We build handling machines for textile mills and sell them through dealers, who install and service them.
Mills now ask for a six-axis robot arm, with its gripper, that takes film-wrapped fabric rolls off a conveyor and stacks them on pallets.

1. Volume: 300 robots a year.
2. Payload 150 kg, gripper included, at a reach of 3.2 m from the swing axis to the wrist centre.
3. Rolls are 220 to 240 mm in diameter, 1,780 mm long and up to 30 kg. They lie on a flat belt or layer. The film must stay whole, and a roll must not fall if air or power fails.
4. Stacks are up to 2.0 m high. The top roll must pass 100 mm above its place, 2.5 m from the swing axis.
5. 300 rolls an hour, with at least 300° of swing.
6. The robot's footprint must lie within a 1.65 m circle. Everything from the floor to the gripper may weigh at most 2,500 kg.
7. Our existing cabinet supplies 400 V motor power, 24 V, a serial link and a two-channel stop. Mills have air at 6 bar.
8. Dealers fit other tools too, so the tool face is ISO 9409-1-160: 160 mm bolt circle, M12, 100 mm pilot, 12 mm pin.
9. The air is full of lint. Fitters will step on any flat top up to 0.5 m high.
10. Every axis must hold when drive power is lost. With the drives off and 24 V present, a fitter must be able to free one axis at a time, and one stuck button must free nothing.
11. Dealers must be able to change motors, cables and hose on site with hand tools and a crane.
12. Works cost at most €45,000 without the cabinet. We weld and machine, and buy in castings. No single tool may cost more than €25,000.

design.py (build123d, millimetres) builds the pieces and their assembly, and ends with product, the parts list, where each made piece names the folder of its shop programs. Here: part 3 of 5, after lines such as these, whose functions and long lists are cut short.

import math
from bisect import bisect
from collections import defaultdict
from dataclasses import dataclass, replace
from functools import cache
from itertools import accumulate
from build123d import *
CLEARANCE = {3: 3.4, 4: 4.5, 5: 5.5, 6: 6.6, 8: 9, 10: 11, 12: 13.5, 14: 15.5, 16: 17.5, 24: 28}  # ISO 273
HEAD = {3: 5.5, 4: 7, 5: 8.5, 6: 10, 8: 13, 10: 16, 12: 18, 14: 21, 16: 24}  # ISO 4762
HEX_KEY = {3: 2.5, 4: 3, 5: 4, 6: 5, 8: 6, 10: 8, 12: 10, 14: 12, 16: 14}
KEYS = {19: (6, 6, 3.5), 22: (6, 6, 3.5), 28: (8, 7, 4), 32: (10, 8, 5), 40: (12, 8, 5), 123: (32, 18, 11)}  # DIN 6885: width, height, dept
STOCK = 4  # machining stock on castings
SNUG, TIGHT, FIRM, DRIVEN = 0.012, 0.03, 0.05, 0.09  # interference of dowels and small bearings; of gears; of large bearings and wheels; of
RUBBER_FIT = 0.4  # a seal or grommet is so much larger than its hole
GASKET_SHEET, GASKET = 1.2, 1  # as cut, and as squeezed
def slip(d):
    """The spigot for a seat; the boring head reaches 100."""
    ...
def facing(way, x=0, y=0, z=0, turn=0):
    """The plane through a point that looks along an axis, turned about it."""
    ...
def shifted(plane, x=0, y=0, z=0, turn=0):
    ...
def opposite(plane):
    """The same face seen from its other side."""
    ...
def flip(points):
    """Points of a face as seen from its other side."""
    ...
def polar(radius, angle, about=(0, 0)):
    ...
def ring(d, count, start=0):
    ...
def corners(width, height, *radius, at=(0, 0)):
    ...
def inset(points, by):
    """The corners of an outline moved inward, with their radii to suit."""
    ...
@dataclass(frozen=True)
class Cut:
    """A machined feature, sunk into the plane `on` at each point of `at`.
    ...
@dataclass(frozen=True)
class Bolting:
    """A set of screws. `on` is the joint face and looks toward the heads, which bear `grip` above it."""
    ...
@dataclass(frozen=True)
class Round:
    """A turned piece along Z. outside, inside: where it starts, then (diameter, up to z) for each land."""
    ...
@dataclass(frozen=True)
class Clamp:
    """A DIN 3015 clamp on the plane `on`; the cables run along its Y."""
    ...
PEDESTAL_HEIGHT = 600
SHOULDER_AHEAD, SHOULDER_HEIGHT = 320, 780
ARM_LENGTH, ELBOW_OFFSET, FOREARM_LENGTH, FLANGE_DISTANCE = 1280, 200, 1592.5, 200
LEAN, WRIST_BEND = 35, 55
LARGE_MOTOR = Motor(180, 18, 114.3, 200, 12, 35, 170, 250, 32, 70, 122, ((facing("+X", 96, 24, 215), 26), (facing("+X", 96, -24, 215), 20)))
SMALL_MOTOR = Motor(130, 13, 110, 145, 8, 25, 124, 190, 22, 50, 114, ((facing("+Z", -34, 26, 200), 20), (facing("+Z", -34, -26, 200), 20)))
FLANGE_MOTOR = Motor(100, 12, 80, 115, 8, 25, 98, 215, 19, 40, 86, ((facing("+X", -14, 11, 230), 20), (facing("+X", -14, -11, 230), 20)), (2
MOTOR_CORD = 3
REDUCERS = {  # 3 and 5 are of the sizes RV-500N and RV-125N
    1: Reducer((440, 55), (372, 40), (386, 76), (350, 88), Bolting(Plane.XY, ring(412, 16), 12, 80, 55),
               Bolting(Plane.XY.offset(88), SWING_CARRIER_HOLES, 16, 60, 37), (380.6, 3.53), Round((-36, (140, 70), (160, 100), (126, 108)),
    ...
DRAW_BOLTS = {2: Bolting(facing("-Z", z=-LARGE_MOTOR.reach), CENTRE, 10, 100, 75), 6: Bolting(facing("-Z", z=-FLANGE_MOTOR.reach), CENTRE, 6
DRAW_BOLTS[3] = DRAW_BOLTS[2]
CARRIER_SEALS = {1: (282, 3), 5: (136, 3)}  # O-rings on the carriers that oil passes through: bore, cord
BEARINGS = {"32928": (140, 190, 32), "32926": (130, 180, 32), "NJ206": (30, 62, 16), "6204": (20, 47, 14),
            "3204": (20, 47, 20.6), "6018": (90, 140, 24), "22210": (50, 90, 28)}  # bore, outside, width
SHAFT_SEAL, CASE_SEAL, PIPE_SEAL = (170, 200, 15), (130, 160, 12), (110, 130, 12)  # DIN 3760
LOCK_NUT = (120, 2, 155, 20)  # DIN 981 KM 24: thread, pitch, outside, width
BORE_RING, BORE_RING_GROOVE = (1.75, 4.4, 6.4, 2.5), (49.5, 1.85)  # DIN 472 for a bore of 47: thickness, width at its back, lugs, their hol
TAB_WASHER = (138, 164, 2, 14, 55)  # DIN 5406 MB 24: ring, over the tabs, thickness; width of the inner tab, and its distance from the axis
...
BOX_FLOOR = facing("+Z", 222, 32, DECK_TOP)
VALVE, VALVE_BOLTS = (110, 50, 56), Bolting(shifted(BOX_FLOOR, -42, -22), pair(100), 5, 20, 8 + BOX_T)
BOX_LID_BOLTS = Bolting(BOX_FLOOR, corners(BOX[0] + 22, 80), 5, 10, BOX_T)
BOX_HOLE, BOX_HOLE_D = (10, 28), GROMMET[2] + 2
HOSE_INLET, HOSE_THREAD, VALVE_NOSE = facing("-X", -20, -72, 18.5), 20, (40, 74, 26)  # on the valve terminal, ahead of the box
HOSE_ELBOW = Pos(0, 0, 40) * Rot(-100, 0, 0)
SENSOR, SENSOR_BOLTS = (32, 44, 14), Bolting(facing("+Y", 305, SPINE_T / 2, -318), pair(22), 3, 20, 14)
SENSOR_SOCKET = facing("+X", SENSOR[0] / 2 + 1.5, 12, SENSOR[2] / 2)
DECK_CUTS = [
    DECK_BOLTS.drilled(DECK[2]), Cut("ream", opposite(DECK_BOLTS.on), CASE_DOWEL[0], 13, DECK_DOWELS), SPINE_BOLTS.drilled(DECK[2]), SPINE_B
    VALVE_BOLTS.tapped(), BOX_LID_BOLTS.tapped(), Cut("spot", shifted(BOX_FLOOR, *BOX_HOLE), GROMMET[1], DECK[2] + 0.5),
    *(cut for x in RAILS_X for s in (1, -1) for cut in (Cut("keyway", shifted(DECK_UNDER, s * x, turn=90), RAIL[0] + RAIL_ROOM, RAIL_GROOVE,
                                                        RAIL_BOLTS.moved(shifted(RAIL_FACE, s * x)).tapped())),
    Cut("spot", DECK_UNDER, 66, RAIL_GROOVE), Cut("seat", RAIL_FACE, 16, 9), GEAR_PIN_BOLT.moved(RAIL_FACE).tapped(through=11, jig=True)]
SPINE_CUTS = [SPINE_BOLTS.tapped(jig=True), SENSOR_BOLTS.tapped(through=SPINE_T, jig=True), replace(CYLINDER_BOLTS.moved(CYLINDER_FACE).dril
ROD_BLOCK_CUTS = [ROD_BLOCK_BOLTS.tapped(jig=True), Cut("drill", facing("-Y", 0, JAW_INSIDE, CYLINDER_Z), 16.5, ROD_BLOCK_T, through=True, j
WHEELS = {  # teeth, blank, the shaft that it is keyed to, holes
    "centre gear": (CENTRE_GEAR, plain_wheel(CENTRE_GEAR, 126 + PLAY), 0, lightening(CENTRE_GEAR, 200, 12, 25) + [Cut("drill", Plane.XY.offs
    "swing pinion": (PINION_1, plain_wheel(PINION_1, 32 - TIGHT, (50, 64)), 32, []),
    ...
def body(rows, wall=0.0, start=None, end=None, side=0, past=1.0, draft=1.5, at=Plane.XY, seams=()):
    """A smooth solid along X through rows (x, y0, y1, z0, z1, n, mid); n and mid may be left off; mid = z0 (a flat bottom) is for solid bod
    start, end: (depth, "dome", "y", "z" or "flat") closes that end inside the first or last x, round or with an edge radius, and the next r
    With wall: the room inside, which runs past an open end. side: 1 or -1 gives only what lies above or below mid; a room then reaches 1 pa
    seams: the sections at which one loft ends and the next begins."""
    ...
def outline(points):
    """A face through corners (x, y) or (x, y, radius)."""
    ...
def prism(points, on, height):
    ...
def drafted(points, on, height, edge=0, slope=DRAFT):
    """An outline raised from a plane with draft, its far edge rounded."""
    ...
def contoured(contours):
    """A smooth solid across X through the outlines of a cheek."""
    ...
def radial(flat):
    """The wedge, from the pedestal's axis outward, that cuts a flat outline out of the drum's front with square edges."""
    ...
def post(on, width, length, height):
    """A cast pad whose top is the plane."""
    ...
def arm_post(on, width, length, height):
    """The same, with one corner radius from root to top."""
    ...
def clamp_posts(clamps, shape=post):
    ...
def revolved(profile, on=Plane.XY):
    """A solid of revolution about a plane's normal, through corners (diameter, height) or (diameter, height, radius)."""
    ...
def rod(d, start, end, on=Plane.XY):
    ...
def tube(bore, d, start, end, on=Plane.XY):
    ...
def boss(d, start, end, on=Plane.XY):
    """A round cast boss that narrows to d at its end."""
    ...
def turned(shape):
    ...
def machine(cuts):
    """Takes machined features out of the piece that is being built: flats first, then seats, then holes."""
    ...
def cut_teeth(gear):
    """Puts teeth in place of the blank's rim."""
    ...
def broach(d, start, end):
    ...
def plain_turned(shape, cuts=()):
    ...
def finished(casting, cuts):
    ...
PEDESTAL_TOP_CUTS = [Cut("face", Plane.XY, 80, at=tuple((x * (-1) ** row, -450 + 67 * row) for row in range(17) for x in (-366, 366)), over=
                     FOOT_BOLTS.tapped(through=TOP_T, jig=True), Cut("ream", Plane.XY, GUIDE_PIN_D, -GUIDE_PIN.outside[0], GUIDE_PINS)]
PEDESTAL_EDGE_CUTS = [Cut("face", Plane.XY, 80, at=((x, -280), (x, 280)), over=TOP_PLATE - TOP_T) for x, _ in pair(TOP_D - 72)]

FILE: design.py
def panel_blank():
    width, depth = PANEL_GRIP
    r = (width ** 2 / 4 + depth ** 2) / (2 * depth)
    with BuildSketch() as blank:
        with Locations(PANEL_MIDDLE):
            RectangleRounded(PANEL_WIDTH, PANEL_TOP - PANEL_BOTTOM, PANEL_R)
        with Locations((0, PANEL_TOP - depth + r)):
            Circle(r, mode=Mode.SUBTRACT)
        fillet(blank.vertices().group_by(Axis.Y)[-1].sort_by(Axis.X)[1:3], 6)
    return blank.face()


def make_front_panel():
    with BuildPart() as panel:
        add(Rot(0, 0, 90) * tube(DRUM_D, DRUM_D + 2 * PANEL_T, 0, DRUM_HEIGHT))
        add(radial(panel_blank()), mode=Mode.INTERSECT)
        machine([replace(bolts.drilled(), over=1) for bolts in PANEL_BOLTS])
    return panel.part


def make_pedestal_deck():
    with BuildPart() as deck:
        with BuildSketch():
            Circle(DECK_D / 2)
            Circle(COLUMN_D / 2, mode=Mode.SUBTRACT)
        extrude(amount=DECK_T)
    return deck.part


def make_pedestal_top():
    with BuildPart() as top:
        with BuildSketch(Plane.XY.offset(-TOP_T)):
            Circle(TOP_D / 2)
            RectangleRounded(*TOP_TONGUE, 30, align=(Align.CENTER, Align.MIN))
            Circle(TOP_BORE / 2, mode=Mode.SUBTRACT)
        extrude(amount=TOP_PLATE)
        machine(PEDESTAL_TOP_CUTS + PEDESTAL_EDGE_CUTS)
    return top.part


def make_guide_pin():
    return plain_turned(GUIDE_PIN)


# ---------------------------------------------------------------- Base

def base_skin():
    parting = Plane.XY.offset(-STOCK)
    with BuildPart() as base:
        add(drafted(corners(BASE_WIDTH, 2 * BASE_FRONT, 110), parting, BASE_PLATE + STOCK, 6))
        add(drafted(TUNNEL, parting, TUNNEL_HEIGHT + STOCK, 16))
        add(revolved(BASE_BODY))
        for angle in (45, 135, 225, 315):
            add(drafted(corners(150, 176, 34, at=(362, 0)), shifted(parting, z=10, turn=angle), BASE_FOOT + 2 * STOCK - 10, 8))  # bolt pad
            add(drafted(corners(150, 18, 8, at=(340, 0)), shifted(parting, z=40, turn=angle), 150) & revolved(((0, 0), (840, 0), (840, 55), (560, 185), (0, 185))))  # rib
        add(drafted(corners(480, 90, 8, at=(0, 298)), parting.offset(10), BASE_FOOT - 8, 6))  # joins the rear pads to the tunnel
        add(drafted(corners(56, 112, 8, at=(0, 328)), Plane.XY.offset(TUNNEL_HEIGHT - 6), 86, 5))  # lug for the stop pin
        add(drafted(corners(46, 40, 14, at=(0, -282)), Plane.XY.offset(20), 184, 6))  # boss for the drain
        add(drafted(inset(HATCH_OUTLINE, -1), HATCH_FACE.offset(-6), 6 + STOCK))
        add(boss(22, SWING_SEAT.origin.Z, BASE_TOP, facing("+Z", *SWING_ZERO)))
    return base.part


def base_core():
    with BuildPart() as core:
        add(revolved(BASE_HOLLOW))
        add(drafted(TUNNEL_ROOM, Plane.XY.offset(-STOCK), TUNNEL_HEIGHT - 8, 8))
        add(prism(corners(*CONNECTOR_WINDOW, 12), CONNECTOR_FACE.offset(-40), 60))
        add(prism(corners(*HATCH, 16), HATCH_FACE.offset(-30), 50))
        add(post(BRIDGE, 400, 24, BRIDGE.origin.Z + STOCK + 1), mode=Mode.SUBTRACT)
        add(post(facing("-Z", 0, 360, 140), 400, 18, 58), mode=Mode.SUBTRACT)  # rib under the stop lug
        add(post(facing("-Z", 0, -240, 160), 34, 100, 60), mode=Mode.SUBTRACT)  # metal round the drain
    return core.part


def make_base():
    with BuildPart() as base:
        add(base_skin())
        add(base_core(), mode=Mode.SUBTRACT)
        machine(BASE_CUTS)
    return base.part


SOCKET_BOLTS = ([Bolting(facing("+Z", *at, CONNECTOR_PLATE[2]), POWER_SOCKET_HOLES, 4, 10, 5) for at in POWER_SOCKETS]
                + [Bolting(facing("+Z", *at, CONNECTOR_PLATE[2]), SIGNAL_SOCKET_HOLES, 3, 6, 3) for at in SIGNAL_SOCKETS])
CONNECTOR_PLATE_CUTS = [b.tapped(through=CONNECTOR_PLATE[2], jig=True) for b in SOCKET_BOLTS] + [
    Cut("tap", facing("+Z", *AIR_INLET, CONNECTOR_PLATE[2]), AIR_INLET_D, CONNECTOR_PLATE[2], through=True, pitch=1, jig=True)]


def make_connector_plate():
    with BuildPart() as plate:
        with BuildSketch():
            RectangleRounded(*CONNECTOR_PLATE[:2], 10)
            with Locations(*CONNECTOR_BOLTS.at):
                Circle(CLEARANCE[6] / 2, mode=Mode.SUBTRACT)
            with Locations(*POWER_SOCKETS):
                RectangleRounded(*POWER_SOCKET, 2, mode=Mode.SUBTRACT)
            with Locations(*SIGNAL_SOCKETS):
                Circle(SIGNAL_SOCKET_D / 2, mode=Mode.SUBTRACT)
        extrude(amount=CONNECTOR_PLATE[2])
        machine(CONNECTOR_PLATE_CUTS)
    return plate.part


def make_hatch_cover():
    with BuildPart() as cover:
        with BuildSketch():
            add(outline(HATCH_OUTLINE))
            with Locations(*HATCH_BOLTS.at):
                Circle(CLEARANCE[6] / 2, mode=Mode.SUBTRACT)
        extrude(amount=HATCH_BOLTS.grip)
    return cover.part


def make_hatch_gasket():
    return gasket(HATCH_OUTLINE, outline(corners(*HATCH, 16)), HATCH_BOLTS.at, CLEARANCE[6])


def make_connector_gasket():
    return gasket(corners(*CONNECTOR_PLATE[:2], 10), outline(corners(*CONNECTOR_WINDOW, 12)), CONNECTOR_BOLTS.at, CLEARANCE[6])


def make_cable_pipe():
    return plain_turned(PIPE, [PIPE_BOLTS.own().drilled()])

# ---------------------------------------------------------------- Turning frame

@cache
def frame_casting():
    within = body(TUB, FRAME_WALL / 2, at=TUB_PLANE)  # floor, webs and ledges end in the middle of the wall
    with BuildPart() as frame:
        add(body(TUB, at=TUB_PLANE))
        add([revolved(STOP_RIB, STOP_RIB_FOOT), revolved(TUB_BEAD)])
        add(body(TUB, FRAME_WALL, at=TUB_PLANE), mode=Mode.SUBTRACT)
        add(prism(TUB_LEFT_EDGE, facing("+X", -14), -400), mode=Mode.SUBTRACT)  # room for the lower arm and the balancer
        add(prism(corners(300, 300, at=(-500, 740)), facing("+X", BARREL_EDGE + 8), -60), mode=Mode.SUBTRACT)
        add(prism(TUB_RIGHT_EDGE, facing("+X", -20), 400), mode=Mode.SUBTRACT)
        add(prism(BARREL_WEB, BARREL_WEB_FACE, BARREL_WEB_T) & within)
        add(prism(RECESS_TIE, facing("+Z", z=RECESS_INLETS[0].origin.Z), -RECESS_TIE_T) & within)
        add(prism(BARREL_KNEE, facing("+X", BARREL_EDGE + 8), 60) & within)
        add([post(shifted(on, *at), length, width, 150) & within for on, (at, length, width) in zip(FRAME_DAMPERS, DAMPER_LEDGES)])
        add(revolved(((0, 0), (484, 0), (480, 195), (422, 300), (0, 300)), SHOULDER_AXIS), mode=Mode.SUBTRACT)
        add(revolved(BARREL, SHOULDER_AXIS))
        add([boss(40, -18, STOCK - 1, shifted(MOTOR_2_FACE, *at)) for at in SHOULDER_PLUGS])
        add([boss(26, -16, -34, shifted(MOTOR_2_FACE, *at)) for at in LARGE_MOTOR.bolts().at])  # keep the motor's threads blind
        add(prism(HARNESS_LUG, opposite(HARNESS_PLATE_BOLTS.on), 42))
        add(revolved(TURNTABLE) & within)
        add([Rot(Z=angle) * prism(FLOOR_RIB, facing("-Y", y=FLOOR_RIB_T / 2), FLOOR_RIB_T) for angle in FLOOR_RIBS])
        add(drafted(corners(190, 190, 30), MOTOR_1_FACE.offset(-32), 32 + STOCK))
        add(boss(96, -20, -78, MOTOR_1_FACE) - rod(280, 290, 380))  # round the pinion
        add(revolved(STOP_BOSS, STOP_FACE))
        add([rod(76, -74, 10, MOTOR_1_FACE), rod(STOP_D - 10, 5 - STOP_SHANK, 10, STOP_FACE)], mode=Mode.SUBTRACT)
        add([boss(24, -10, -40, facing("+Z", *SWING_ZERO, FRAME_FLOOR)), prism(corners(28, 36, 12, at=(0, -6)), SHOULDER_ZERO, -24), boss(48, -30, 0, FRAME_EYES[0])])
        add((prism(SADDLE_FRONT, facing("-Y", y=420), 290) & prism(SADDLE_SIDE, facing("+X", -500), 500)) - rod(248, 2, 300, MOTOR_1_FACE))
        add(prism(SADDLE_CORE, facing("+X", -5), -235), mode=Mode.SUBTRACT)
        add(prism(RECESS_RIM, RECESS_FLOOR.offset(-14), RECESS_DEPTH + 14 + STOCK))
        add(prism(RECESS_MOUTH, RECESS_FLOOR, 120), mode=Mode.SUBTRACT)
        add(clamp_posts(FRAME_CLAMPS.values()))
        add([prism(corners(DAMPER[0] + 8, DAMPER[1] + 46, 4, at=(0, -20)), on, 40) for on in FRAME_DAMPERS], mode=Mode.SUBTRACT)
    return frame.part


def make_turning_frame():
    return finished(frame_casting(), FRAME_CUTS)


def make_stop_pin():
    return plain_turned(STOP_PIN, STOP_PIN_CUTS)


def make_harness_plate():
    with BuildPart() as plate:
        with BuildSketch(Plane.YZ):
            add(outline(HARNESS_PLATE))
            with Locations(*flip(HARNESS_PLATE_BOLTS.at)):
                Circle(CLEARANCE[8] / 2, mode=Mode.SUBTRACT)
        extrude(amount=HARNESS_PLATE_T)
        machine(HARNESS_PLATE_CUTS)
    return plate.part


def make_board_cover():
    with BuildPart() as cover:
        with BuildSketch():
            add(outline(RECESS_RIM))
            with Locations(*RECESS_BOLTS.at):
                Circle(CLEARANCE[6] / 2, mode=Mode.SUBTRACT)
            with Locations(BRAKE_BOARD_AT):
                with Locations(*BRAKE_BOARD_HOLES):
                    Circle(CLEARANCE[3] / 2, mode=Mode.SUBTRACT)
                with Locations(*BUTTONS):
                    Circle(BOOT_D / 2, mode=Mode.SUBTRACT)  # the buttons' boots lie guarded in these
        extrude(amount=RECESS_BOLTS.grip)
    return cover.part


def make_board_cover_gasket():
    return gasket(RECESS_RIM, outline(RECESS_MOUTH), RECESS_BOLTS.at, CLEARANCE[6])


def bare_board(size, holes, sockets):
    with BuildPart() as board:
        with BuildSketch():
            Rectangle(*size)
            with Locations(*holes):
                Circle(BOARD_HOLE / 2, mode=Mode.SUBTRACT)
            for (x, y, turn), pins in sockets:
                with Locations(Location((x, y), turn)), Locations((2.15, 4.32), (3 * pins - 5.15, 4.32)):
                    Circle(1.5, mode=Mode.SUBTRACT)  # for the socket's pegs
        extrude(amount=BOARD_T)
    return board.part


def make_measuring_board():
    return bare_board(MEASURING_BOARD, MEASURING_BOARD_HOLES, MEASURING_SOCKETS)


def make_brake_board():
    return bare_board(BRAKE_BOARD, BRAKE_BOARD_HOLES, BRAKE_SOCKETS)


# ---------------------------------------------------------------- Lower arm

def damper_shoulder(on):
    """Stands under a damper of axis 3, and is drawn from the mould with the arm."""
    side = math.copysign(1, on.origin.Y)
    far = facing("+Y" if side > 0 else "-Y", on.origin.X - 3, on.origin.Y + 19 * side, sum(DAMPER_SHOULDER) / 2)
    return arm_post(far, DAMPER[0] - 4, DAMPER_SHOULDER[1] - DAMPER_SHOULDER[0], abs(far.origin.Y)).split(on, Keep.BOTTOM)


def lug_notch(wall=0):
    """Lets the housing's lug reach the rear damper; with a wall, the metal round it."""
    return drafted(corners(120 + 2 * wall, 100 + 2 * wall, 6 + wall, at=(20, 20)), ELBOW_DAMPERS[1].offset(-wall), 100, slope=-0.06)


@cache
def arm_skin():
    with BuildPart() as arm:
        add(body(ARM, **ARM_ENDS))
        for reducer, seat, d, _ in HUBS:
            rim = reducer.carrier[1] - HUB_RECESS
            hub = revolved(((0, rim - 2 * STOCK), (d, rim - 2 * STOCK), (d + 4, rim + 50), (0, rim + 54)), seat)
            for slope in (1.5, -1.5):  # draft on its face, both ways from the parting
                hub = hub.split(Plane(seat.offset(rim - STOCK - 2).location * Rot(0, slope, 0)))
            add(hub)
        ear = facing("+Y", BALANCER_X + 79, 110, CRANK_PIN[1])
        add(drafted(corners(108, 170, 12), ear, 170) & prism(((100, -130), (CRANK_PIN[0] + 56, -76, 50), (CRANK_PIN[0] + 56, 22, 50), (100, 90)), facing("+X", -300), 300))
        add(clamp_posts(ARM_CLAMPS.values(), arm_post))
        add(arm_post(SHIN_DAMPER, DAMPER_SPACING + 16, DAMPER[1] - 4, -SHIN_DAMPER.origin.Y))
        add(lug_notch(), mode=Mode.SUBTRACT)
        add([damper_shoulder(on) for on in ELBOW_DAMPERS])
    return arm.part


def hub_floor(reducer):
    return reducer.carrier[1] + reducer.carrier_bolts.grip + STOCK - 1


def arm_openings():
    """Through these the hubs are screwed on, and the harness goes in and out."""
    return [revolved(((0, 0), (opening, 0, 4), (opening, 300), (0, 304)), seat.offset(hub_floor(reducer))) for reducer, seat, _, opening in HUBS]


@cache
def arm_core():
    with BuildPart() as core:
        add(body(ARM, ARM_WALL, **ARM_ENDS))
        add(prism(ARM_KNEE, ARM_KNEE_FOOT, ARM_KNEE_T), mode=Mode.SUBTRACT)
        for (reducer, seat, d, _), opening, foot in zip(HUBS, arm_openings(), ARM_BRACKETS):
            add(rod(d - 20, 0, hub_floor(reducer) + 2, seat), mode=Mode.SUBTRACT)
            add(opening)
            add(boss(76, -50, 0, shifted(foot, 0, -44)), mode=Mode.SUBTRACT)
        add([lug_notch(ARM_WALL), prism(corners(*DAMPER[:2], 8), ELBOW_DAMPERS[1], -22)], mode=Mode.SUBTRACT)
        add(boss(22, -34, 0, ARM_EARTH_BOLT.on), mode=Mode.SUBTRACT)
        add([boss(40, 0, -46, ARM_EYE), *(boss(22, 0, -22, on) for on in ARM_ZERO_HOLES)], mode=Mode.SUBTRACT)
        add(prism(EAR_HOLLOW, facing("+X", BALANCER_X + 55), 38))
    return core.part


def make_lower_arm():
    with BuildPart() as arm:
        add(arm_skin())
        add(arm_core(), mode=Mode.SUBTRACT)
        machine(ARM_CUTS)
    return arm.part


def make_cable_bracket():
    width, foot, height = CABLE_BRACKET
    t, r, face = CABLE_BRACKET_T, CABLE_BRACKET_R, CABLE_BRACKET_FACE.origin.Y
    with BuildPart() as bracket:
        with BuildSketch(Plane.YZ):
            add(outline(((face, 0, r + t), (face, height + 30), (face - t, height + 30), (face - t, t, r), (face - foot, t), (face - foot, 0))))
        extrude(amount=width / 2, both=True)
        machine(CABLE_BRACKET_CUTS + [CABLE_BRACKET_BOLTS.drilled()])
    return bracket.part


# ---------------------------------------------------------------- Balancer

def can_skin():
    end = TRUNNION_SHOULDER + BRACKET_T + STOCK
    with BuildPart() as can:
        add(revolved(CAN_OUTSIDE))
        add(boss(32, -36, 0, CAN_EYE))
        for way in ("+X", "-X"):
            add(revolved(((0, 130), (150, 130), (92, TRUNNION_SHOULDER + 3), (70, TRUNNION_SHOULDER + STOCK), (68, end), (0, end + 1)), facing(way)))
    return can.part


def make_balancer_housing():
    with BuildPart() as can:
        add(can_skin())
        add(revolved(CAN_CORE), mode=Mode.SUBTRACT)
        machine(CAN_CUTS)
    return can.part


def make_balancer_lid():
    with BuildPart() as lid:
        with BuildSketch():
            Circle(LID_D / 2)
            with Locations(*LID_BOLTS.at):
                Circle(CLEARANCE[10] / 2, mode=Mode.SUBTRACT)
        extrude(amount=LID_BOLTS.grip)
        machine([LID_VENT])
    return lid.part


def make_balancer_piston():
    return plain_turned(PISTON, PISTON_CUTS)


def make_balancer_rod():
    return plain_turned(ROD)


def make_guide_bush():
    return plain_turned(GUIDE_BUSH, [GUIDE_BOLTS.own().drilled(), *GUIDE_BUSH_CUTS])


def spring(which):
    d, wire, _ = SPRINGS[which]
    with BuildPart() as coil:
        add(tube(d - 2 * wire, d, 0, SPRING_LENGTH))
    return coil.part


def make_outer_spring():
    return spring("outer")


def make_inner_spring():
    return spring("inner")  # wound left-handed, so that the coils can't nest


def eye_casting():
    with BuildPart() as eye:
        add(drafted(EYE_OUTLINE, Plane.XY.offset(-EYE_T / 2 - 2), EYE_T + 2))
        add(boss(78, EYE_T / 2, -EYE_T / 2 - 2), mode=Mode.SUBTRACT)
    return eye.part


def make_rod_eye():
    return finished(eye_casting(), EYE_CUTS)


def make_crank_pin():
    return plain_turned(CRANK_PIN_SHAPE)


def make_crank_spacer():
    return plain_turned(CRANK_SPACER)


def bracket_casting():
    with BuildPart() as bracket:
        add(drafted(BRACKET_OUTLINE, Plane.XY.offset(-2), BRACKET_T + 2))
        add(boss(58, BRACKET_T, -2), mode=Mode.SUBTRACT)
    return bracket.part


def make_trunnion_bracket():
    return finished(bracket_casting(), BRACKET_CUTS)


def make_trunnion_bush():
    return plain_turned(TRUNNION_BUSH, TRUNNION_BUSH_CUTS)


# ---------------------------------------------------------------- Elbow housing and the gears of axis 4

def elbow_lug():
    """The stop lug of axis 3: its flanks point at the axis, so that they land flat on the dampers, and its foot spreads to the barrel."""
    depth, angle = ELBOW_LUG
    flank = lambda share, r: share * (ELBOW_STOP_R + r) * math.tan(math.radians(angle / 2))
    sections = [ELBOW_LUG_FACE.offset(x) * outline([(r, side * flank(share, r), 4) for r, side in ((inner, -1), (depth / 2, -1), (depth / 2, 1), (inner, 1))])
                for x, share, inner in ELBOW_LUG_SECTIONS]
    return Solid.make_loft([face.outer_wire() for face in sections], ruled=True)


@cache
def housing_casting():
    case = flip(GEAR_CASE)
    with BuildPart() as housing:
        add(body(HOUSING, at=ALONG_Y))
        add(drafted(case, REAR.offset(CASE_RIM + STOCK), CASE_FRONT - CASE_RIM - STOCK, 10))
        add([revolved(((0, STOCK), (CASE_BOSS[0] + 1, STOCK), (CASE_BOSS[0] - 1, -CASE_BOSS[1], 8), (0, -CASE_BOSS[1])), shifted(COVER_BOLTS.on, *at)) for at in CASE_BOSSES])
        add(drafted(corners(134, 134, 22), MOTOR_4_FACE.offset(-18), 18 + STOCK))
        add(clamp_posts(HOUSING_CLAMPS.values()))
        add(post(shifted(HOSE_PLATE_BOLTS.on, *HOSE_PAD_AT), 56, 120, 66))
        add(elbow_lug())
        add(drafted(corners(*EYE_PAD[:2], 20), HOUSING_EYE.offset(-EYE_PAD[2]), EYE_PAD[2], 8, slope=0.15))
        add(body(HOUSING, HOUSING_WALL, at=ALONG_Y) & (rod(600, HOUSING_FRONT + 12, CASE_FRONT - 1, REAR) - boss(202, 170, CASE_SEAL_Y - 5, REAR) - boss(220, HOUSING_FRONT, -238, REAR)), mode=Mode.SUBTRACT)
        add([boss(d, CASE_FLOOR, CASE_FRONT - 8, shifted(REAR, *at)) for at, d in LAYSHAFT_BOSSES])
        add([boss(2.5 * b.m, -12, -28, shifted(b.on, *at)) for b in (HOSE_PLATE_BOLTS, HOUSING_CLAMPS["top"].bolts) for at in b.at if abs(b.on.from_local_coords(at).X) < 70])  # keep their threads blind
        add(revolved(ELBOW_BARREL, ELBOW_AXIS))
        add([boss(36, -48, STOCK - 1, shifted(ELBOW_PLUG_FACE, *at)) for at in ELBOW_PLUGS])
        add(revolved(ELBOW_OIL_ROOM, ELBOW_AXIS), mode=Mode.SUBTRACT)
        add(revolved(((0, -320), (170, -320), (170, -200), (146, -200), (146, CASE_SEAL_Y + CASE_SEAL[2]), (164, CASE_SEAL_Y + CASE_SEAL[2]), (164, 200), (0, 200)), REAR), mode=Mode.SUBTRACT)
        add(drafted(inset(case, HOUSING_WALL), REAR.offset(CASE_RIM - 26), CASE_FLOOR - CASE_RIM + 26, 6), mode=Mode.SUBTRACT)
        add(prism(inset(case, RIM_WIDTH), REAR.offset(CASE_RIM - 30), 50), mode=Mode.SUBTRACT)
        add([boss(d, CASE_FLOOR - 2, LAYSHAFT_FRONT + STOCK, shifted(REAR, *at)) for at, d in LAYSHAFT_BOSSES])
        add([boss(18, -17, -25, shifted(MOTOR_4_FACE, *at)) for at in SMALL_MOTOR.bolts().at])  # keep the motor's threads blind
        add(rod(100, -22, 10, MOTOR_4_FACE), mode=Mode.SUBTRACT)
    return housing.part


def make_elbow_housing():
    return finished(housing_casting(), HOUSING_CUTS + MOTOR_4_CUTS)


COVER_PARTING = REAR.offset(CASE_RIM - STOCK)


def gear_cover_skin():
    flange = STOCK + COVER_FLANGE + 2
    with BuildPart() as cover:
        add(drafted(flip(GEAR_CASE), COVER_PARTING, flange, 3))
        add([boss(CASE_BOSS[0], 0, flange, shifted(COVER_PARTING, *at)) for at in CASE_BOSSES])
        add(drafted(inset(flip(GEAR_CASE), 10), COVER_PARTING.offset(11), 38, 14, slope=0.06))
        add(boss(306, 300, CASE_BACK + STOCK - 1, REAR))
        add([boss(34, 300, CASE_BACK - 1, shifted(REAR, *at)) for at in COVER_PLUGS])
    return cover.part


def gear_cover_core():
    with BuildPart() as core:
        add(drafted(inset(flip(GEAR_CASE), RIM_WIDTH), COVER_PARTING, 40, 10, slope=0.06))
        add([boss(d, 310, LAYSHAFT_REAR - STOCK + 1, shifted(REAR, *at)) for at, d in LAYSHAFT_BOSSES], mode=Mode.SUBTRACT)
        add([boss(18, 310, 296, shifted(REAR, *at)) for at in CAP_BOLTS.at], mode=Mode.SUBTRACT)
        add([boss(13, -12, -19, shifted(CAP_BRACKET, *at)) for at in CABLE_BRACKET_BOLTS.at], mode=Mode.SUBTRACT)
        add(boss(104, 300, 330, REAR))
    return core.part


def make_gear_cover():
    with BuildPart() as cover:
        add(gear_cover_skin())
        add(gear_cover_core(), mode=Mode.SUBTRACT)
        machine(GEAR_COVER_CUTS)
    return cover.part


def gasket(points, window, holes, d):
    with BuildPart() as sheet:
        with BuildSketch():
            add(outline(points))
            add(window, mode=Mode.SUBTRACT)
            with Locations(*holes):
                Circle(d / 2, mode=Mode.SUBTRACT)
        extrude(amount=GASKET_SHEET)
    return sheet.part


def make_cable_cap():
    with BuildPart() as cap:
        add(revolved(CAP))
        add(revolved(CAP_ROOM), mode=Mode.SUBTRACT)
        with BuildSketch(Plane.YZ):
            add(outline(CAP_NOTCH))
        extrude(amount=160, mode=Mode.SUBTRACT)
        machine([CAP_BOLTS.own().drilled()])
    return cap.part


def make_hose_plate():
    with BuildPart() as plate:
        with BuildSketch():
            add(outline(HOSE_PLATE))
            with Locations(*HOSE_PLATE_BOLTS.at):
                Circle(CLEARANCE[8] / 2, mode=Mode.SUBTRACT)
        extrude(amount=HOSE_PLATE_T)
        machine(HOSE_PLATE_CUTS)
    return plate.part

def wheel(name):
    gear, blank, shaft, holes = WHEELS[name]
    with BuildPart() as piece:
        add(turned(blank))
        machine(holes)
        if shaft:
            broach(shaft, 0, blank.outside[-1][1])
        cut_teeth(gear)
    return piece.part


def make_centre_gear():
    return wheel("centre gear")


def make_swing_pinion():
    return wheel("swing pinion")


def make_roll_pinion():
    return wheel("roll pinion")


def make_first_wheel():
    return wheel("first wheel")


def make_second_wheel():
    return wheel("second wheel")


def make_roll_wheel():
    return wheel("roll wheel")


def make_bend_pinion():
    return wheel("bend pinion")


def make_bend_idler():
    return wheel("bend idler")


def make_bend_wheel():
    return wheel("bend wheel")


def make_jaw_pinion():
    return wheel("jaw pinion")


def layshaft(shape, pinion, key):
    with BuildPart() as shaft:
        add(turned(shape))
        machine([keyway(*SHAFT_KEYS[key])])
        cut_teeth(pinion)
    return shaft.part


def make_first_layshaft():
    return layshaft(LAYSHAFT_A, PINION_A, "A")


def make_second_layshaft():
    return layshaft(LAYSHAFT_B, PINION_B, "B")


def make_eccentric_sleeve():
    return plain_turned(SLEEVE, SLEEVE_CUTS)


def make_bearing_spacer():
    return plain_turned(spacer())


# ---------------------------------------------------------------- Forearm

def make_forearm_shaft():
    with BuildPart() as shaft:
        add(revolved(FOREARM_CASTING))
        add(turned(FOREARM_SHAFT), mode=Mode.INTERSECT)
        add(revolved(FOREARM_BORE), mode=Mode.SUBTRACT)
        machine([Cut("seat", SHAFT_END, FOREARM_PILOT, 6), *FOREARM_CUTS])
    return shaft.part


def extender_skin():
    with BuildPart() as skin:
        add(revolved(EXTENDER))
        add(clamp_posts([EXTENDER_CLAMP]))
    return skin.part


def make_extender():
    grip = EXTENDER_BOLTS[0].grip
    with BuildPart() as extender:
        add(extender_skin())
        add(turned(EXTENDER_ENDS), mode=Mode.INTERSECT)
        add([tube(FOREARM_NECK + 10, 240, grip, grip + 9, b.on) for b in EXTENDER_BOLTS], mode=Mode.SUBTRACT)  # flats under the screw heads
        add(revolved(EXTENDER_BORE), mode=Mode.SUBTRACT)
        machine(EXTENDER_CUTS)
    return extender.part


# ---------------------------------------------------------------- Wrist

@cache
def fork_casting():
    side, room = Plane.YZ, body(FORK_BODY, FORK_WALL, at=ALONG_Y)
    with BuildPart() as fork:
        add([contoured(contours) for contours in CHEEKS.values()])
        add(body(FORK_BODY, at=ALONG_Y) - prism(THROAT, side.offset(-250), 500))
        add(room & prism(FORK_ROOM, side.offset(GAP_LEFT + 0.5), GAP_RIGHT - GAP_LEFT - 1), mode=Mode.SUBTRACT)
        add(prism(inset(GEAR_CHEEK, CHEEK_RIM), side.offset(BEND_BOLTS.on.origin.X - STOCK), -80), mode=Mode.SUBTRACT)  # gear case
        add(contoured(GEAR_ROOM) - rod(234, -40, STOCK, BEND_BOLTS.on), mode=Mode.SUBTRACT)  # cored out under its rim
        add(prism(inset(CABLE_CHEEK, CHEEK_RIM), side.offset(CABLE_FLOOR), 80), mode=Mode.SUBTRACT)  # cable way
        add(contoured(CABLE_ROOM), mode=Mode.SUBTRACT)
        add(boss(166, -BEARINGS["6018"][2], 0, SUPPORT_FACE))
        add(prism(corners(*BEND_ZERO_LUG[:2], 6, at=(6, 0)), BEND_ZERO, -BEND_ZERO_LUG[2]))
        add(prism(corners(158, 158, 40), MOTOR_5_FACE.offset(-16), 44))
        add(prism(corners(140, 140, 32), MOTOR_5_FACE.offset(STOCK), 320), mode=Mode.SUBTRACT)  # room for the motor
        add([rod(100, -20, 10, MOTOR_5_FACE), rod(172, GEAR_SIDE, 0, side), rod(128, 0, CABLE_SIDE, side)], mode=Mode.SUBTRACT)
        add(revolved(((0, 390), (134, 390), (186, 425, 20), (186, 500, 20), (160, 518), (160, 550, 6), (134, 550), (134, 580), (0, 580)), REAR), mode=Mode.SUBTRACT)
        add(prism(corners(100, 72, 20, at=(430, 0)), side.offset(GAP_RIGHT - 4), 16), mode=Mode.SUBTRACT)  # window to the cable way
        add(prism(corners(300, 24), WRIST_CLAMPS["rear"].on, -20) & body(FORK_BODY, FORK_WALL / 2, at=ALONG_Y))  # bar for the harness clamp
        add(boss(40, -53, STOCK, IDLER_FACE))
        add([tube(190, 220, GAP_LEFT - 1, GAP_LEFT + 3, side), *(boss(18, -15, -25, shifted(MOTOR_5_FACE, *at)) for at in SMALL_MOTOR.bolts().at)])  # keep the threads blind
        add(clamp_posts(WRIST_CLAMPS.values()))
    return fork.part


def make_wrist_fork():
    return finished(fork_casting(), FORK_CUTS)


LIDS = {"gear": (GEAR_LID_BOLTS.on.offset(GASKET - STOCK), flip(GEAR_CHEEK)), "cable": (CABLE_LID_BOLTS.on.offset(GASKET - STOCK), CABLE_CHEEK)}  # parting, outline
LID_SCREWS = {"gear": GEAR_LID_BOLTS.at, "cable": CABLE_LID_BOLTS.at}


def lid_skin(side):
    with BuildPart() as lid:
        add(contoured(DOMES[side]))
        if side == "cable":
            add(post(CHEEK_CLAMP.on, CHEEK_CLAMP.size[0] + 4, CLAMP_WIDTH + 4, 16))
    return lid.part


def lid_core(side):
    parting, _ = LIDS[side]
    bosses = {"gear": [boss(32, 10, -12, shifted(WRIST_PLUG_FACE, *at)) for at in WRIST_PLUGS], "cable": [boss(16, 0, -13, shifted(CHEEK_CLAMP.on, *at)) for at in CHEEK_CLAMP.bolts.at]}
    with BuildPart() as core:
        add(contoured(DOME_ROOMS[side]))
        add(bosses[side] + [rod(26, -1, 50, shifted(parting, *at)) for at in LID_SCREWS[side]], mode=Mode.SUBTRACT)
    return core.part


def make_wrist_gear_cover():
    return finished(lid_skin("gear") - lid_core("gear"), GEAR_LID_CUTS)


def make_wrist_cable_cover():
    return finished(lid_skin("cable") - lid_core("cable"), CABLE_LID_CUTS)


def make_wrist_gasket():
    return gasket(CABLE_CHEEK, outline(inset(CABLE_CHEEK, CHEEK_RIM)), CABLE_CHEEK_SCREWS, CLEARANCE[6])


def make_wrist_gear_gasket():
    return gasket(GEAR_CHEEK, outline(inset(GEAR_CHEEK, CHEEK_RIM)), GEAR_CHEEK_SCREWS, CLEARANCE[6])


def make_end_washer():
    bore, d, t = END_WASHER
    with BuildPart() as disc:
        with BuildSketch():
            Circle(d / 2)
            Circle(bore / 2, mode=Mode.SUBTRACT)
        extrude(amount=t)
    return disc.part


def make_gear_pin():
    return plain_turned(GEAR_PIN)


@cache
def tilt_casting():
    with BuildPart() as housing:
        add(body(TILT_BODY, draft=0, at=TUB_PLANE))
        add(prism(corners(20, 26, 9, at=(0, -4)), TURN_ZERO, -14 - STOCK))
        add(revolved(((0, 40), (124, 40), (162, 86, 20), (162, 104 + STOCK), (0, 104 + STOCK)), facing("-X")))
        add(revolved(((0, 40), (132, 40), (112, 92, 30), (112, 108 + STOCK), (0, 108 + STOCK)), facing("+X")))
        add(prism(corners(84, 40, 19), TILT_PLUG_FACE.offset(STOCK - 1), -20))
        add([revolved(TILT_FLUTE, facing("+Z", *at)) for at in TILT_FLUTES], mode=Mode.SUBTRACT)
        add(rod(TILT_BORE, STOCK, 240, MOTOR_6_FACE), mode=Mode.SUBTRACT)
        add(rod(70, -120, 0), mode=Mode.SUBTRACT)
        add([rod(56, 0, 120, facing("+X")), rod(84, 0, 90, facing("-X"))], mode=Mode.SUBTRACT)
    return housing.part


def make_tilting_housing():
    return finished(tilt_casting(), TILT_CUTS)


def motor_cap_skin():
    return drafted(corners(TILT_WIDTH, TILT_WIDTH, MOTOR_CAP_CORNER), Plane.XY.offset(TILT_TOP - STOCK), TILT_CAP_TOP - TILT_TOP + STOCK, MOTOR_CAP_DOME)


def make_motor_cap():
    return finished(motor_cap_skin() - revolved(MOTOR_CAP_ROOM), MOTOR_CAP_CUTS)


def make_motor_cap_gasket():
    return gasket(TILT_OUTLINE, Face(Wire.make_circle(TILT_BORE / 2)), MOTOR_CAP_BOLTS.at, CLEARANCE[6])


def make_support_shaft():
    return plain_turned(SUPPORT_SHAFT, SUPPORT_CUTS)


def make_cable_carrier():
    with BuildPart() as carrier:
        with BuildSketch():
            add(outline(CABLE_CARRIER))
            add(outline(CABLE_CARRIER_WINDOW), mode=Mode.SUBTRACT)
            with Locations(*CABLE_CARRIER_BOLTS.at):
                Circle(CLEARANCE[5] / 2, mode=Mode.SUBTRACT)
        extrude(amount=CABLE_CARRIER_T)
    return carrier.part


def make_guard_ring():
    return plain_turned(GUARD_RING, GUARD_RING_CUTS)


def make_tool_disc():
    return plain_turned(TOOL_DISC, TOOL_DISC_CUTS)


# ---------------------------------------------------------------- Gripper

def make_post_head():
    return plain_turned(POST_HEAD, POST_HEAD_CUTS)


def make_post_tube():
    with BuildPart() as pipe:
        with BuildSketch():
            Circle(POST_D / 2)
            Circle(POST_D / 2 - POST_WALL, mode=Mode.SUBTRACT)
        extrude(amount=POST_LENGTH)
    return pipe.part


def make_post_foot():
    return plain_turned(POST_FOOT, POST_FOOT_CUTS)


def make_gripper_deck():
    with BuildPart() as deck:
        with BuildSketch(Plane.XY.offset(DECK_TOP)):
            Rectangle(*DECK[:2])
        extrude(amount=-DECK[2])
        machine(DECK_CUTS)
    return deck.part


def make_gripper_spine():
    length, width, slant = SPINE_SLOT
    with BuildPart() as spine:
        with BuildSketch(Plane.XZ):
            add(outline(SPINE_OUTLINE))
            for side in (1, -1):
                with Locations(*((side * x, SPINE_SLOT_Z) for x in SPINE_SLOTS)):
                    SlotOverall(length, width, rotation=-side * slant, mode=Mode.SUBTRACT)
            with Locations((0, CYLINDER_Z)):
                Circle(CYLINDER[3] / 2 + 0.25, mode=Mode.SUBTRACT)
        extrude(amount=SPINE_T / 2, both=True)
        machine(SPINE_CUTS)
    return spine.part


def make_jaw_beam():
    with BuildPart() as beam:
        with BuildSketch():
            add(outline(JAW_OUTLINE))
        extrude(amount=JAW_T)
        machine(JAW_CUTS)
    return beam.part


def make_jaw_shelf():
    with BuildPart() as shelf:
        with BuildSketch():
            add(outline(SHELF_OUTLINE))
        extrude(amount=SHELF_PLATE)
        machine(SHELF_FIRST_CUTS + SHELF_CUTS)
    return shelf.part


def bent_strip(top, straight, toe, inside, t, radius):
    """The side of a strip that hangs from (inside, top) and turns toward +X at its toe."""
    k = math.tan(math.radians(TOE_ANGLE / 2))
    knee = (inside, top - straight - radius * k)
    tip = polar(toe + radius * k, TOE_ANGLE - 90, knee)
    return outline(((inside, top), (*knee, radius), tip, polar(t, TOE_ANGLE + 180, tip), (inside - t, knee[1] - t * k, radius + t), (inside - t, top)))


@cache
def make_jaw_leg():
    with BuildPart() as leg:
        with BuildSketch(Plane.YZ):
            add(bent_strip(0, LEG_STRAIGHT, TOE_LENGTH, 0, LEG_T, LEG_BEND_R))
        extrude(amount=LEG_WIDTH / 2, both=True)
        with BuildSketch(Plane.XZ):
            with Locations(*LEG_HOLES[:-4]):
                Circle(LEG_HOLE_D / 2)
            with Locations(*LEG_BOLTS.at):
                Circle(CLEARANCE[8] / 2)
        extrude(amount=LEG_T, mode=Mode.SUBTRACT)
        machine(LEG_CUTS)
    return leg.part


def make_jaw_liner():
    width, t, height = LINER
    with BuildPart() as liner:
        with BuildSketch(Plane.YZ):
            add(bent_strip(height, height, TOE_LENGTH, t, t, LEG_BEND_R - t))
        extrude(amount=width / 2, both=True)
    return liner.part


RACK_GAPS = range(-10, 12)


@cache
def make_jaw_rack():
    width, height, start, end = RACK
    m, line, slant = JAW_PINION.module, JAW_PINION.radius, math.tan(math.radians(20))
    half = math.pi * m / 4 + JAW_PINION.backlash / 2
    with BuildPart() as rack:
        with BuildSketch(Plane.XY.offset(SHELF_TOP)):
            add(outline(corners(width, end - start, at=(RACK_BACK - width / 2, (start + end) / 2))))
            with Locations(*((line, k * math.pi * m) for k in RACK_GAPS)):
                add(outline([(depth, s * (half - depth * slant)) for depth, s in ((-m, -1), (1.25 * m, -1), (1.25 * m, 1), (-m, 1))]), mode=Mode.SUBTRACT)
        extrude(amount=height)
        machine([RACK_BOLTS.tapped(through=height, jig=True)])
    return rack.part


def make_rod_block():
    with BuildPart() as block:
        with BuildSketch(facing("-Y", y=JAW_INSIDE + ROD_BLOCK_T)):
            add(outline(ROD_BLOCK))
        extrude(amount=ROD_BLOCK_T)
        machine(ROD_BLOCK_CUTS)
    return block.part


BOX_VENT = 30  # the exhaust leaves over the rear wall
BOX_WINDOW = (VALVE_NOSE[0] + 4, VALVE_NOSE[2] + 2, HOSE_INLET.origin.Z + BOX_T)  # for the valve terminal's inlet: width, height, middle
BOX_SLOT = (76, 4, 90)  # a vent over it


def make_valve_box():
    length, width, height = BOX[0] - 4 * BOX_T, BOX[1], BOX[2] - 2 * BOX_T
    t = BOX_T
    with BuildPart() as box:
        with BuildSketch(Plane.YZ):
            add(outline(((-width / 2, height), (-width / 2, 0, 2 * t), (width / 2, 0, 2 * t), (width / 2, height - BOX_VENT),
                         (width / 2 - t, height - BOX_VENT), (width / 2 - t, t, t), (t - width / 2, t, t), (t - width / 2, height))))
        extrude(amount=length / 2, both=True)
        valve = BOX_FLOOR.to_local_coords(VALVE_BOLTS.on.origin)
        with BuildSketch():
            with Locations(BOX_HOLE):
                Circle(BOX_HOLE_D / 2)
            with Locations(valve), Locations(*VALVE_BOLTS.at):
                Circle(CLEARANCE[5] / 2)
        extrude(amount=t, mode=Mode.SUBTRACT)
        with BuildSketch(Plane.XZ):
            with Locations((valve.X, BOX_WINDOW[2])):
                RectangleRounded(*BOX_WINDOW[:2], 3)
            with Locations((valve.X, BOX_SLOT[2])):
                SlotOverall(*BOX_SLOT[:2])
        extrude(amount=width, mode=Mode.SUBTRACT)
    return box.part


def make_valve_box_lid():
    length, width, height = BOX
    t, half = BOX_T, BOX[0] / 2
    with BuildPart() as lid:
        with BuildSketch(Plane.XZ):
            side = ((half - t, height - t, t), (half - t, 0, 2 * t), (half + BOX_FOOT, 0), (half + BOX_FOOT, t), (half, t, t), (half, height, 2 * t))
            add(outline(side + flip(side)[::-1]))
        extrude(amount=width / 2 + 2, both=True)
        machine([BOX_LID_BOLTS.own().drilled()])
    return lid.part


# ---------------------------------------------------------------- Bought parts

def seal_groove(bore, cord, on=Plane.XY):
    """The groove of a face seal, which squeezes its O-ring by a fifth."""
    return tube(bore, bore + 2.6 * cord, 0, 0.8 * cord, on)


@cache
def motor_case(motor):
    d, length = motor.d, motor.length
    with BuildPart() as case:
        with BuildSketch():
            RectangleRounded(motor.square, motor.square, motor.square * 0.17)
        extrude(amount=motor.flange)
        add(revolved(((0, -4), (motor.spigot - 1, -4), (slip(motor.spigot), -3), (slip(motor.spigot), 1), (d - 6, 1), (d - 6, length * 0.62), (d, length * 0.62 + 3),
                      (d, length - 14), (d - 3, length - 13), (d, length - 12), (d, length, 6), (0, length))))
        if motor.box:
            add(prism(corners(*motor.box[:2], 4, at=(motor.sockets[0][0].origin.X - motor.box[0] / 2 - 2, 0)), Plane.XY.offset(length - 6), motor.box[2] + 6))
        add([rod(size, -22, 0, mouth) for mouth, size in motor.sockets])
        add(revolved(((0, -5), (motor.shaft + 8.1, -5), (motor.shaft + 8.1, 26), (d * 0.55, 26), (d * 0.55, length * 0.6), (motor.shaft + 0.1, length * 0.6),
                      (motor.shaft + 0.1, length * 0.66), (d * 0.7, length * 0.66), (d * 0.7, length - 14), (0, length - 14))), mode=Mode.SUBTRACT)
        add(seal_groove(motor.seal, MOTOR_CORD), mode=Mode.SUBTRACT)
        machine([motor.bolts().drilled()])
    return case.part


def rotor_holes(motor):
    return [DRAW_BOLTS[axis].tapped() for axis, fitted in ((2, LARGE_MOTOR), (6, FLANGE_MOTOR)) if motor is fitted]

def motor_rotor(motor):
    width, height, depth = KEYS[motor.shaft]
    with BuildPart() as rotor:
        add(turned(Round((-motor.reach, (motor.shaft, -6), (motor.shaft + 8, 27), (motor.d * 0.55 - 2, motor.length * 0.6 - 1), (motor.shaft, motor.length - 18)))))
        add(prism(corners(height, width, at=(motor.shaft / 2 - depth + height / 2, 0)), Plane.XY.offset(3 - motor.reach), motor.reach - 16))
        machine(rotor_holes(motor))
    return rotor.part


def motor_brake(motor):
    return plain_turned(Round((motor.length * 0.66, (motor.d * 0.7, motor.length * 0.8)), (motor.length * 0.66, (motor.shaft + 1, motor.length * 0.8))))


def motor_resolver(motor):
    return plain_turned(Round((motor.length * 0.8, (52, motor.length - 20)), (motor.length * 0.8, (motor.shaft + 1, motor.length - 20))))


def reducer_case(axis):
    r = REDUCERS[axis]
    with BuildPart() as case:
        add(turned(Round((-r.pilot[1], (slip(r.pilot[0]), 0), r.flange, (slip(r.nose[0]), r.nose[1])),
                         (-r.pilot[1], (r.carrier[0], 2), (r.carrier[0] + 8.1, r.flange[1] - 2), (r.carrier[0], r.nose[1])), lead=0.8)))
        add(seal_groove(*r.seal, r.case_bolts.on), mode=Mode.SUBTRACT)
        machine([r.case_bolts.drilled()])
    return case.part


def carrier_holes(axis):
    bolts = REDUCERS[axis].carrier_bolts
    return [bolts.drilled(), bolts.sunk(16)] if axis == 5 else [bolts.tapped()] + [Cut("ream", bolts.on, CASE_DOWEL[0] + 0.05, 12, DISC_DOWEL)] * (axis == 6)


def reducer_carrier(axis):
    r = REDUCERS[axis]
    start, *lands = r.shaft.outside
    with BuildPart() as carrier:
        add(turned(Round((1 - r.pilot[1], (slip(r.carrier[0]), 2.05), (r.carrier[0] + 8, r.flange[1] - 2.05), (slip(r.carrier[0]), r.carrier[1])), lead=0.8)))
        room = [(d + 0.1, z + math.copysign(0.1, d - following)) for (d, z), (following, _) in zip(lands, (*lands[1:], (0, 0)))]
        add(turned(Round((min(start, -r.pilot[1]), *room, (20, room[-1][1] + 12)), lead=0)), mode=Mode.SUBTRACT)
        if axis in CARRIER_SEALS:
            add(seal_groove(*CARRIER_SEALS[axis], facing("-Z", z=r.carrier[1])), mode=Mode.SUBTRACT)
        machine(carrier_holes(axis))
    return carrier.part


SLEEVE_THREADS = CENTRE_GEAR_BOLTS.moved(Plane.XY.offset(100)).tapped()


def reducer_input(axis):
    shape = REDUCERS[axis].shaft
    with BuildPart() as shaft:
        add(turned(shape))
        if axis == 1:
            machine([SLEEVE_THREADS])
        elif axis == 5:
            width, height, depth = KEYS[28]
            add(prism(corners(height, width, at=(14 - depth + height / 2, 0)), Plane.XY.offset(shape.outside[0] + 1), BEND_HUB - 2))
            machine([END_BOLT.tapped()])
        else:
            broach(shape.inside[1][0], shape.inside[0], shape.inside[1][1])
    return shaft.part


def bearing_ring(size, inner):
    bore, d, width = BEARINGS[size]
    split = bore + 0.32 * (d - bore)
    play = 0 if inner else 0.04
    race = (0, (split + play, width / 4 - play), (d + bore - split + play, 3 * width / 4 + play), (split + play, width))
    return plain_turned(Round(race, (0, (bore, width)), lead=0.3) if inner else Round((0, (d, width)), race, lead=0.3))


def lip_seal(bore, d, width):
    with BuildPart() as seal:
        add(revolved(((d + RUBBER_FIT, 0), (d + RUBBER_FIT, width), (d - 5, width), (d - 5, 3), (bore + 8, 3), (bore + 5, width - 2), (bore, width - 3), (bore, width - 5), (bore + 3, 0))))
    return seal.part


def rod_wiper():
    bore, d, width = WIPER
    with BuildPart() as wiper:
        add(revolved(((d + RUBBER_FIT, 0), (d + RUBBER_FIT, width), (bore + 5, width), (bore + 1, width + 3), (bore, width + 3), (bore, width), (bore + 3, 0))))
    return wiper.part


def grommet():
    bore, hole, collar, wall = GROMMET
    return plain_turned(Round((-wall, (hole + RUBBER_FIT, 0), (collar, 3)), (-wall, (bore, 3)), lead=1))


@cache
def button_boot():
    with BuildPart() as boot:
        neck = BOOT_D + 2 * RUBBER_FIT
        add(revolved(((0, -BOOT_PLUNGER), (5, -BOOT_PLUNGER), (5, 1.5), (13, 1.5), (13, -1.5), (20, -1.5), (20, 0), (neck, 0), (neck, 2.5), (0, 2.5))))
    return boot.part


def o_ring(bore, cord):
    with BuildPart() as seal:
        Torus((bore + cord) / 2, cord / 2)
    return seal.part


def parallel_key(which):
    d, start, length = SHAFT_KEYS[which]
    width, height, depth = KEYS[d]
    with BuildPart() as key:
        with BuildSketch(facing("+X", d / 2 - depth, 0, start + length / 2)):
            Rectangle(width, length) if which == "forearm" else SlotOverall(length, width, rotation=90)
        extrude(amount=height)
    return key.part


def lock_nut():
    thread, _, d, width = LOCK_NUT
    with BuildPart() as nut:
        add(revolved(((thread, 0), (TAB_WASHER[0], 0), (d, 4), (d, width - 1), (d - 2, width), (thread, width))))
        with PolarLocations(d / 2, 4):
            Box(10, 12, 3 * width, mode=Mode.SUBTRACT)
    return nut.part


def bore_ring():
    """A retaining ring as it sits in its groove, open toward +X."""
    (t, back, lug, hole), r = BORE_RING, BORE_RING_GROOVE[0] / 2
    lugs = [polar(r - lug / 2 - 0.1, angle) for angle in (26, -26)]
    with BuildPart() as clip:
        with BuildSketch():
            Circle(r)
            with Locations((1, 0)):
                Circle(r - back + 1, mode=Mode.SUBTRACT)
            Rectangle(r, 2 * lugs[0][1], align=(Align.MIN, Align.CENTER), mode=Mode.SUBTRACT)
            with Locations(*lugs):
                Circle(lug / 2)
                Circle(hole / 2, mode=Mode.SUBTRACT)
        extrude(amount=t)
    return clip.part


def tab_washer():
    d, tips, t, width, reach = TAB_WASHER
    slot = LOCK_NUT[2] / 2 - 5
    with BuildPart() as plate:
        with BuildSketch():
            Circle(d / 2)
            with PolarLocations(tips / 2, 18, 360 / 19, 360 * 18 / 19):
                Rectangle(16, 11.6, align=(Align.MAX, Align.CENTER))
            Circle(LOCK_NUT[0] / 2 + 0.1, mode=Mode.SUBTRACT)
            with Locations((reach, 0)):
                Rectangle(8, width, align=(Align.MIN, Align.CENTER))
        extrude(amount=t)
        add(prism(((d / 2 - 2, 0), (slot + t, 0, 3), (slot + t, 10), (slot, 10), (slot, t, 1), (d / 2 - 2, t)), Plane.XZ.offset(-5.8), 11.6))  # the tab that is bent into the nut
    return plate.part


def hexagon(across_flats, start, end):
    return prism(ring(across_flats / math.cos(math.pi / 6), 6), Plane.XY.offset(start), end - start)


@cache
def cap_screw(m, length):
    with BuildPart() as screw:
        add(revolved(((0, -length), (m - 1, -length), (m, 0.5 - length), (m, 0), (HEAD[m], 0), (HEAD[m], 0.9 * m), (HEAD[m] - 0.2 * m, m), (0, m))))
        add(hexagon(HEX_KEY[m], 0.45 * m, m), mode=Mode.SUBTRACT)
    return screw.part


@cache
def foot_bolt():
    with BuildPart() as bolt:
        add(hexagon(36, 0, 15))
        add(revolved(((0, 0), (36, 0), (42, 2.3), (42, 12.7), (36, 15), (0, 15))), mode=Mode.INTERSECT)
        add(rod(FOOT_BOLTS.m, -FOOT_BOLTS.length, 0))
    return bolt.part


@cache
def cover_seal():
    """The O-ring as it lies in the gear cover's groove."""
    path = outline(COVER_GROOVE.at).outer_wire()
    with BuildPart() as seal:
        with BuildSketch(Plane(path @ 0, z_dir=path % 0)):
            Circle(COVER_SEAL[1] / 2)
        sweep(path=path)
    return seal.part


def washer(bore, d, t):
    return plain_turned(Round((0, (d, t)), (0, (bore, t)), lead=0))


@cache
def dowel(d, length):
    return plain_turned(Round((0, (d + SNUG, length)), lead=d / 10))  # m6


def thin_nut(thread, across_flats, height):
    with BuildPart() as nut:
        add(hexagon(across_flats, 0, height))
        Hole(thread / 2)
    return nut.part


def set_screw(m, length):
    with BuildPart() as screw:
        add(turned(Round((-length, (m, 0)), lead=0.6)))
        add(hexagon(m / 2, -0.75 * m, 0), mode=Mode.SUBTRACT)
    return screw.part


@cache
def grease_nipple():
    with BuildPart() as nipple:
        add(revolved(((0, -5.5), (8, -5.5), (8, 1), (5, 1), (5, 5.5), (6.5, 7), (4.5, 9.5), (0, 9.5))))
        add(hexagon(9, 0, 3))
    return nipple.part


@cache
def oil_plug():
    with BuildPart() as plug:
        add(turned(Round((-PLUG_LENGTH, (PLUG_THREAD, 0), (PLUG_HEAD, 3)))))
        add(hexagon(8, -4, 3), mode=Mode.SUBTRACT)
    return plug.part


@cache
def board_spacer(stud):
    with BuildPart() as spacer:
        add(hexagon(5.5, 0, SPACER_LENGTH))
        add(rod(3, 4 if stud else 0, SPACER_LENGTH), mode=Mode.SUBTRACT)
        if stud:
            add(rod(3, -5, 0))
    return spacer.part


@cache
def cable_clamp(bore, flare=0):
    clamp = Clamp(Plane.XY, bore)
    width, height, _ = clamp.size
    with BuildPart() as halves:
        with BuildSketch():
            RectangleRounded(width, CLAMP_WIDTH, 6)
        extrude(amount=height)
        add(rod(bore, -CLAMP_WIDTH, CLAMP_WIDTH, facing("+Y", z=height / 2)), mode=Mode.SUBTRACT)
        if flare:
            fillet([edge for edge in halves.edges().filter_by(GeomType.CIRCLE) if edge.radius > bore / 2 - 1], flare)
        machine([clamp.bolts.drilled()])
    return halves.part


@cache
def damper():
    bolts = damper_bolts(Plane.XY)
    with BuildPart() as block:
        add(drafted(corners(*DAMPER[:2], 6), Plane.XY, DAMPER[2], 4))
        machine([bolts.drilled(), bolts.sunk(DAMPER[2])])
    return block.part


@cache
def power_socket():
    width, height = POWER_SOCKET
    with BuildPart() as socket:
        add(prism(corners(43, 93, 4), Plane.XY, 5))
        add(prism(corners(43, 73, 5), Plane.XY, 28))
        add(prism(corners(width - 1, height - 1, 2), Plane.XY, -20))
        add(prism(corners(width, height, 3), Plane.XY.offset(18), 10), mode=Mode.SUBTRACT)
        with Locations((0, 0, 22)), GridLocations(7, 11, 4, 5):
            Cylinder(1.25, 8)
        machine([SOCKET_BOLTS[0].own().drilled()])
    return socket.part


def signal_socket():
    with BuildPart() as socket:
        add(prism(corners(26, 26, 3), Plane.XY, 3))
        add(revolved(((0, -16), (SIGNAL_SOCKET_D - 0.5, -16), (SIGNAL_SOCKET_D - 0.5, 1), (21, 1), (21, 22), (18, 22), (18, 10), (0, 10))))
        machine([SOCKET_BOLTS[-1].own().drilled()])
    return socket.part


def air_inlet():
    with BuildPart() as union:
        add(turned(Round((-16, (AIR_INLET_D, 18)))))
        add(hexagon(19, 0, 6))
        Hole(3)
    return union.part


def battery():
    with BuildPart() as pack:
        add(prism(corners(BATTERY[0] + 24, BATTERY[1], 4), Plane.XY, BATTERY_BOLTS.grip))
        add(prism(corners(*BATTERY[:2], 4), Plane.XY, BATTERY[2]))
        machine([BATTERY_BOLTS.own().drilled()])
    return pack.part


def rail_section(play=0):
    side = ((RAIL[0] / 2 + play, 0), (RAIL[0] / 2 + play, 7), (7 + play, 9.5), (7 + play, 11), (RAIL[0] / 2 + play, 13.5), (RAIL[0] / 2 + play, RAIL[2] + play))
    return outline(side + flip(side)[::-1])


@cache
def guide_rail():
    with BuildPart() as rail:
        extrude(Plane.XZ * rail_section(), RAIL[1] / 2, both=True)
        machine([RAIL_BOLTS.drilled(), RAIL_BOLTS.sunk(10, 9.5)])
    return rail.part


@cache
def guide_carriage():
    with BuildPart() as carriage:
        add(prism(corners(*CARRIAGE[:2], 3), Plane.XY.offset(4.5), CARRIAGE[2] - 4.5))
        extrude(Plane.XZ * rail_section(0.04), RAIL[1] / 2, both=True, mode=Mode.SUBTRACT)
        machine([CARRIAGE_BOLTS.tapped()])
    return carriage.part


def cylinder_barrel():
    square, length, rod_d, boss_d = CYLINDER
    with BuildPart() as barrel:
        add(prism(corners(square - 4, square - 4, 10), Plane.XY, -length))
        add([prism(corners(square, square, 6), Plane.XY.offset(z), -34) for z in (0, 34 - length)])
        add(rod(boss_d, 0, 28))
        add([rod(14, 0, 14, facing("+X", square / 2, 0, z)) for z in CYLINDER_PORTS])
        add([prism(corners(8, 28, 2), facing("+X", square / 2 - 3, 0, z), 7) for z in CYLINDER_SWITCHES])
        add([rod(50, 34 - length, -34), rod(rod_d + 0.06, -40, 30)], mode=Mode.SUBTRACT)
        machine([CYLINDER_BOLTS.tapped()])
    return barrel.part


def cylinder_rod():
    back = 34 - CYLINDER[1] + JAW_SHUT
    return plain_turned(Round((back, (49.9, -34 - JAW_OPEN), (CYLINDER[2], PISTON_ROD_END), (16, PISTON_ROD_END + 32))))


VALVE_PORTS = {"open": (12, 46), "shut": (-12, 46), "opened": (16, 24), "gripped": (0, 24), "roll": (-16, 24)}  # y, z on its right end


def valve_terminal():
    length, width, height = VALVE
    with BuildPart() as valve:
        add(prism(corners(length, width, 4), Plane.XY, 8))
        add(prism(corners(length - 30, width, 3), Plane.XY, height))
        add(prism(corners(*VALVE_NOSE[:2], 3, at=(0, HOSE_INLET.origin.Y + 21)), Plane.XY.offset(HOSE_INLET.origin.Z - VALVE_NOSE[2] / 2), VALVE_NOSE[2]))
        add([rod(10, 0, 5, facing("+X", length / 2 - 15, *at)) for at in VALVE_PORTS.values()])
        add(rod(HOSE_THREAD, -13, 0, HOSE_INLET), mode=Mode.SUBTRACT)
        machine([VALVE_BOLTS.own().drilled(8)])
    return valve.part


def hose_plug():
    with BuildPart() as plug:
        add(plain_turned(Round((-10, (HOSE_THREAD, 0), (32, 14), (26, HOSE_ELBOW.position.Z)), lead=1)))
        add(HOSE_ELBOW * revolved(((0, -16), (32, -16, 15), (32, 16), (0, 16))))
    return plug.part


def roll_sensor():
    with BuildPart() as sensor:
        add(prism(corners(*SENSOR[:2], 3), Plane.XY, SENSOR[2]))
        add(rod(10, -2, 0, SENSOR_SOCKET))
        machine([SENSOR_BOLTS.own().drilled()])
    return sensor.part


def fabric_roll():
    half = ROLL_LENGTH / 2
    with BuildPart() as roll:
        add(revolved(((50, -half), (ROLL_D, -half, 30), (ROLL_D, half, 30), (50, half))))
    return roll.part


# ---------------------------------------------------------------- Where the links stand

FLOOR = Pos()
BASE = Pos(0, 0, PEDESTAL_HEIGHT)
LOWER_ARM = BASE * Pos(0, -SHOULDER_AHEAD, SHOULDER_HEIGHT) * Rot(LEAN, 0, 0)
ELBOW = LOWER_ARM * Pos(0, 0, ARM_LENGTH + ELBOW_OFFSET)
FOREARM = ELBOW * REAR.location
EXTENSION = FOREARM * Pos(0, 0, FOREARM_JOINT - EXTENDER_LENGTH)
WRIST = ELBOW * Pos(0, -FOREARM_LENGTH, 0)
TILT = WRIST * Rot(WRIST_BEND - 90, 0, 0)
GRIPPER = TILT * Pos(0, 0, -FLANGE_DISTANCE)
JAWS = (GRIPPER, GRIPPER * Rot(0, 0, 180))
BEAM_AT, SHELF_AT = facing("-Y", 0, JAW_INSIDE, DECK_TOP).location, Pos(0, 0, SHELF_TOP - SHELF_T)  # in a jaw
CAN = BASE * Plane((BALANCER_X, *TRUNNION), (1, 0, 0), (0, EYE[0] - TRUNNION[0], EYE[1] - TRUNNION[1])).location
OVER = Rot(0, 180, 0)

# Each gear is turned to mesh with the one that it drives.
TURN_1 = PINION_1.meshing(CENTRE_GEAR, 0, MOTOR_1_ANGLE)
TURN_B = PINION_B.meshing(WHEEL_4, 0, TOWARD_B)
TURN_A = PINION_A.meshing(WHEEL_B, TURN_B, TOWARD_A)
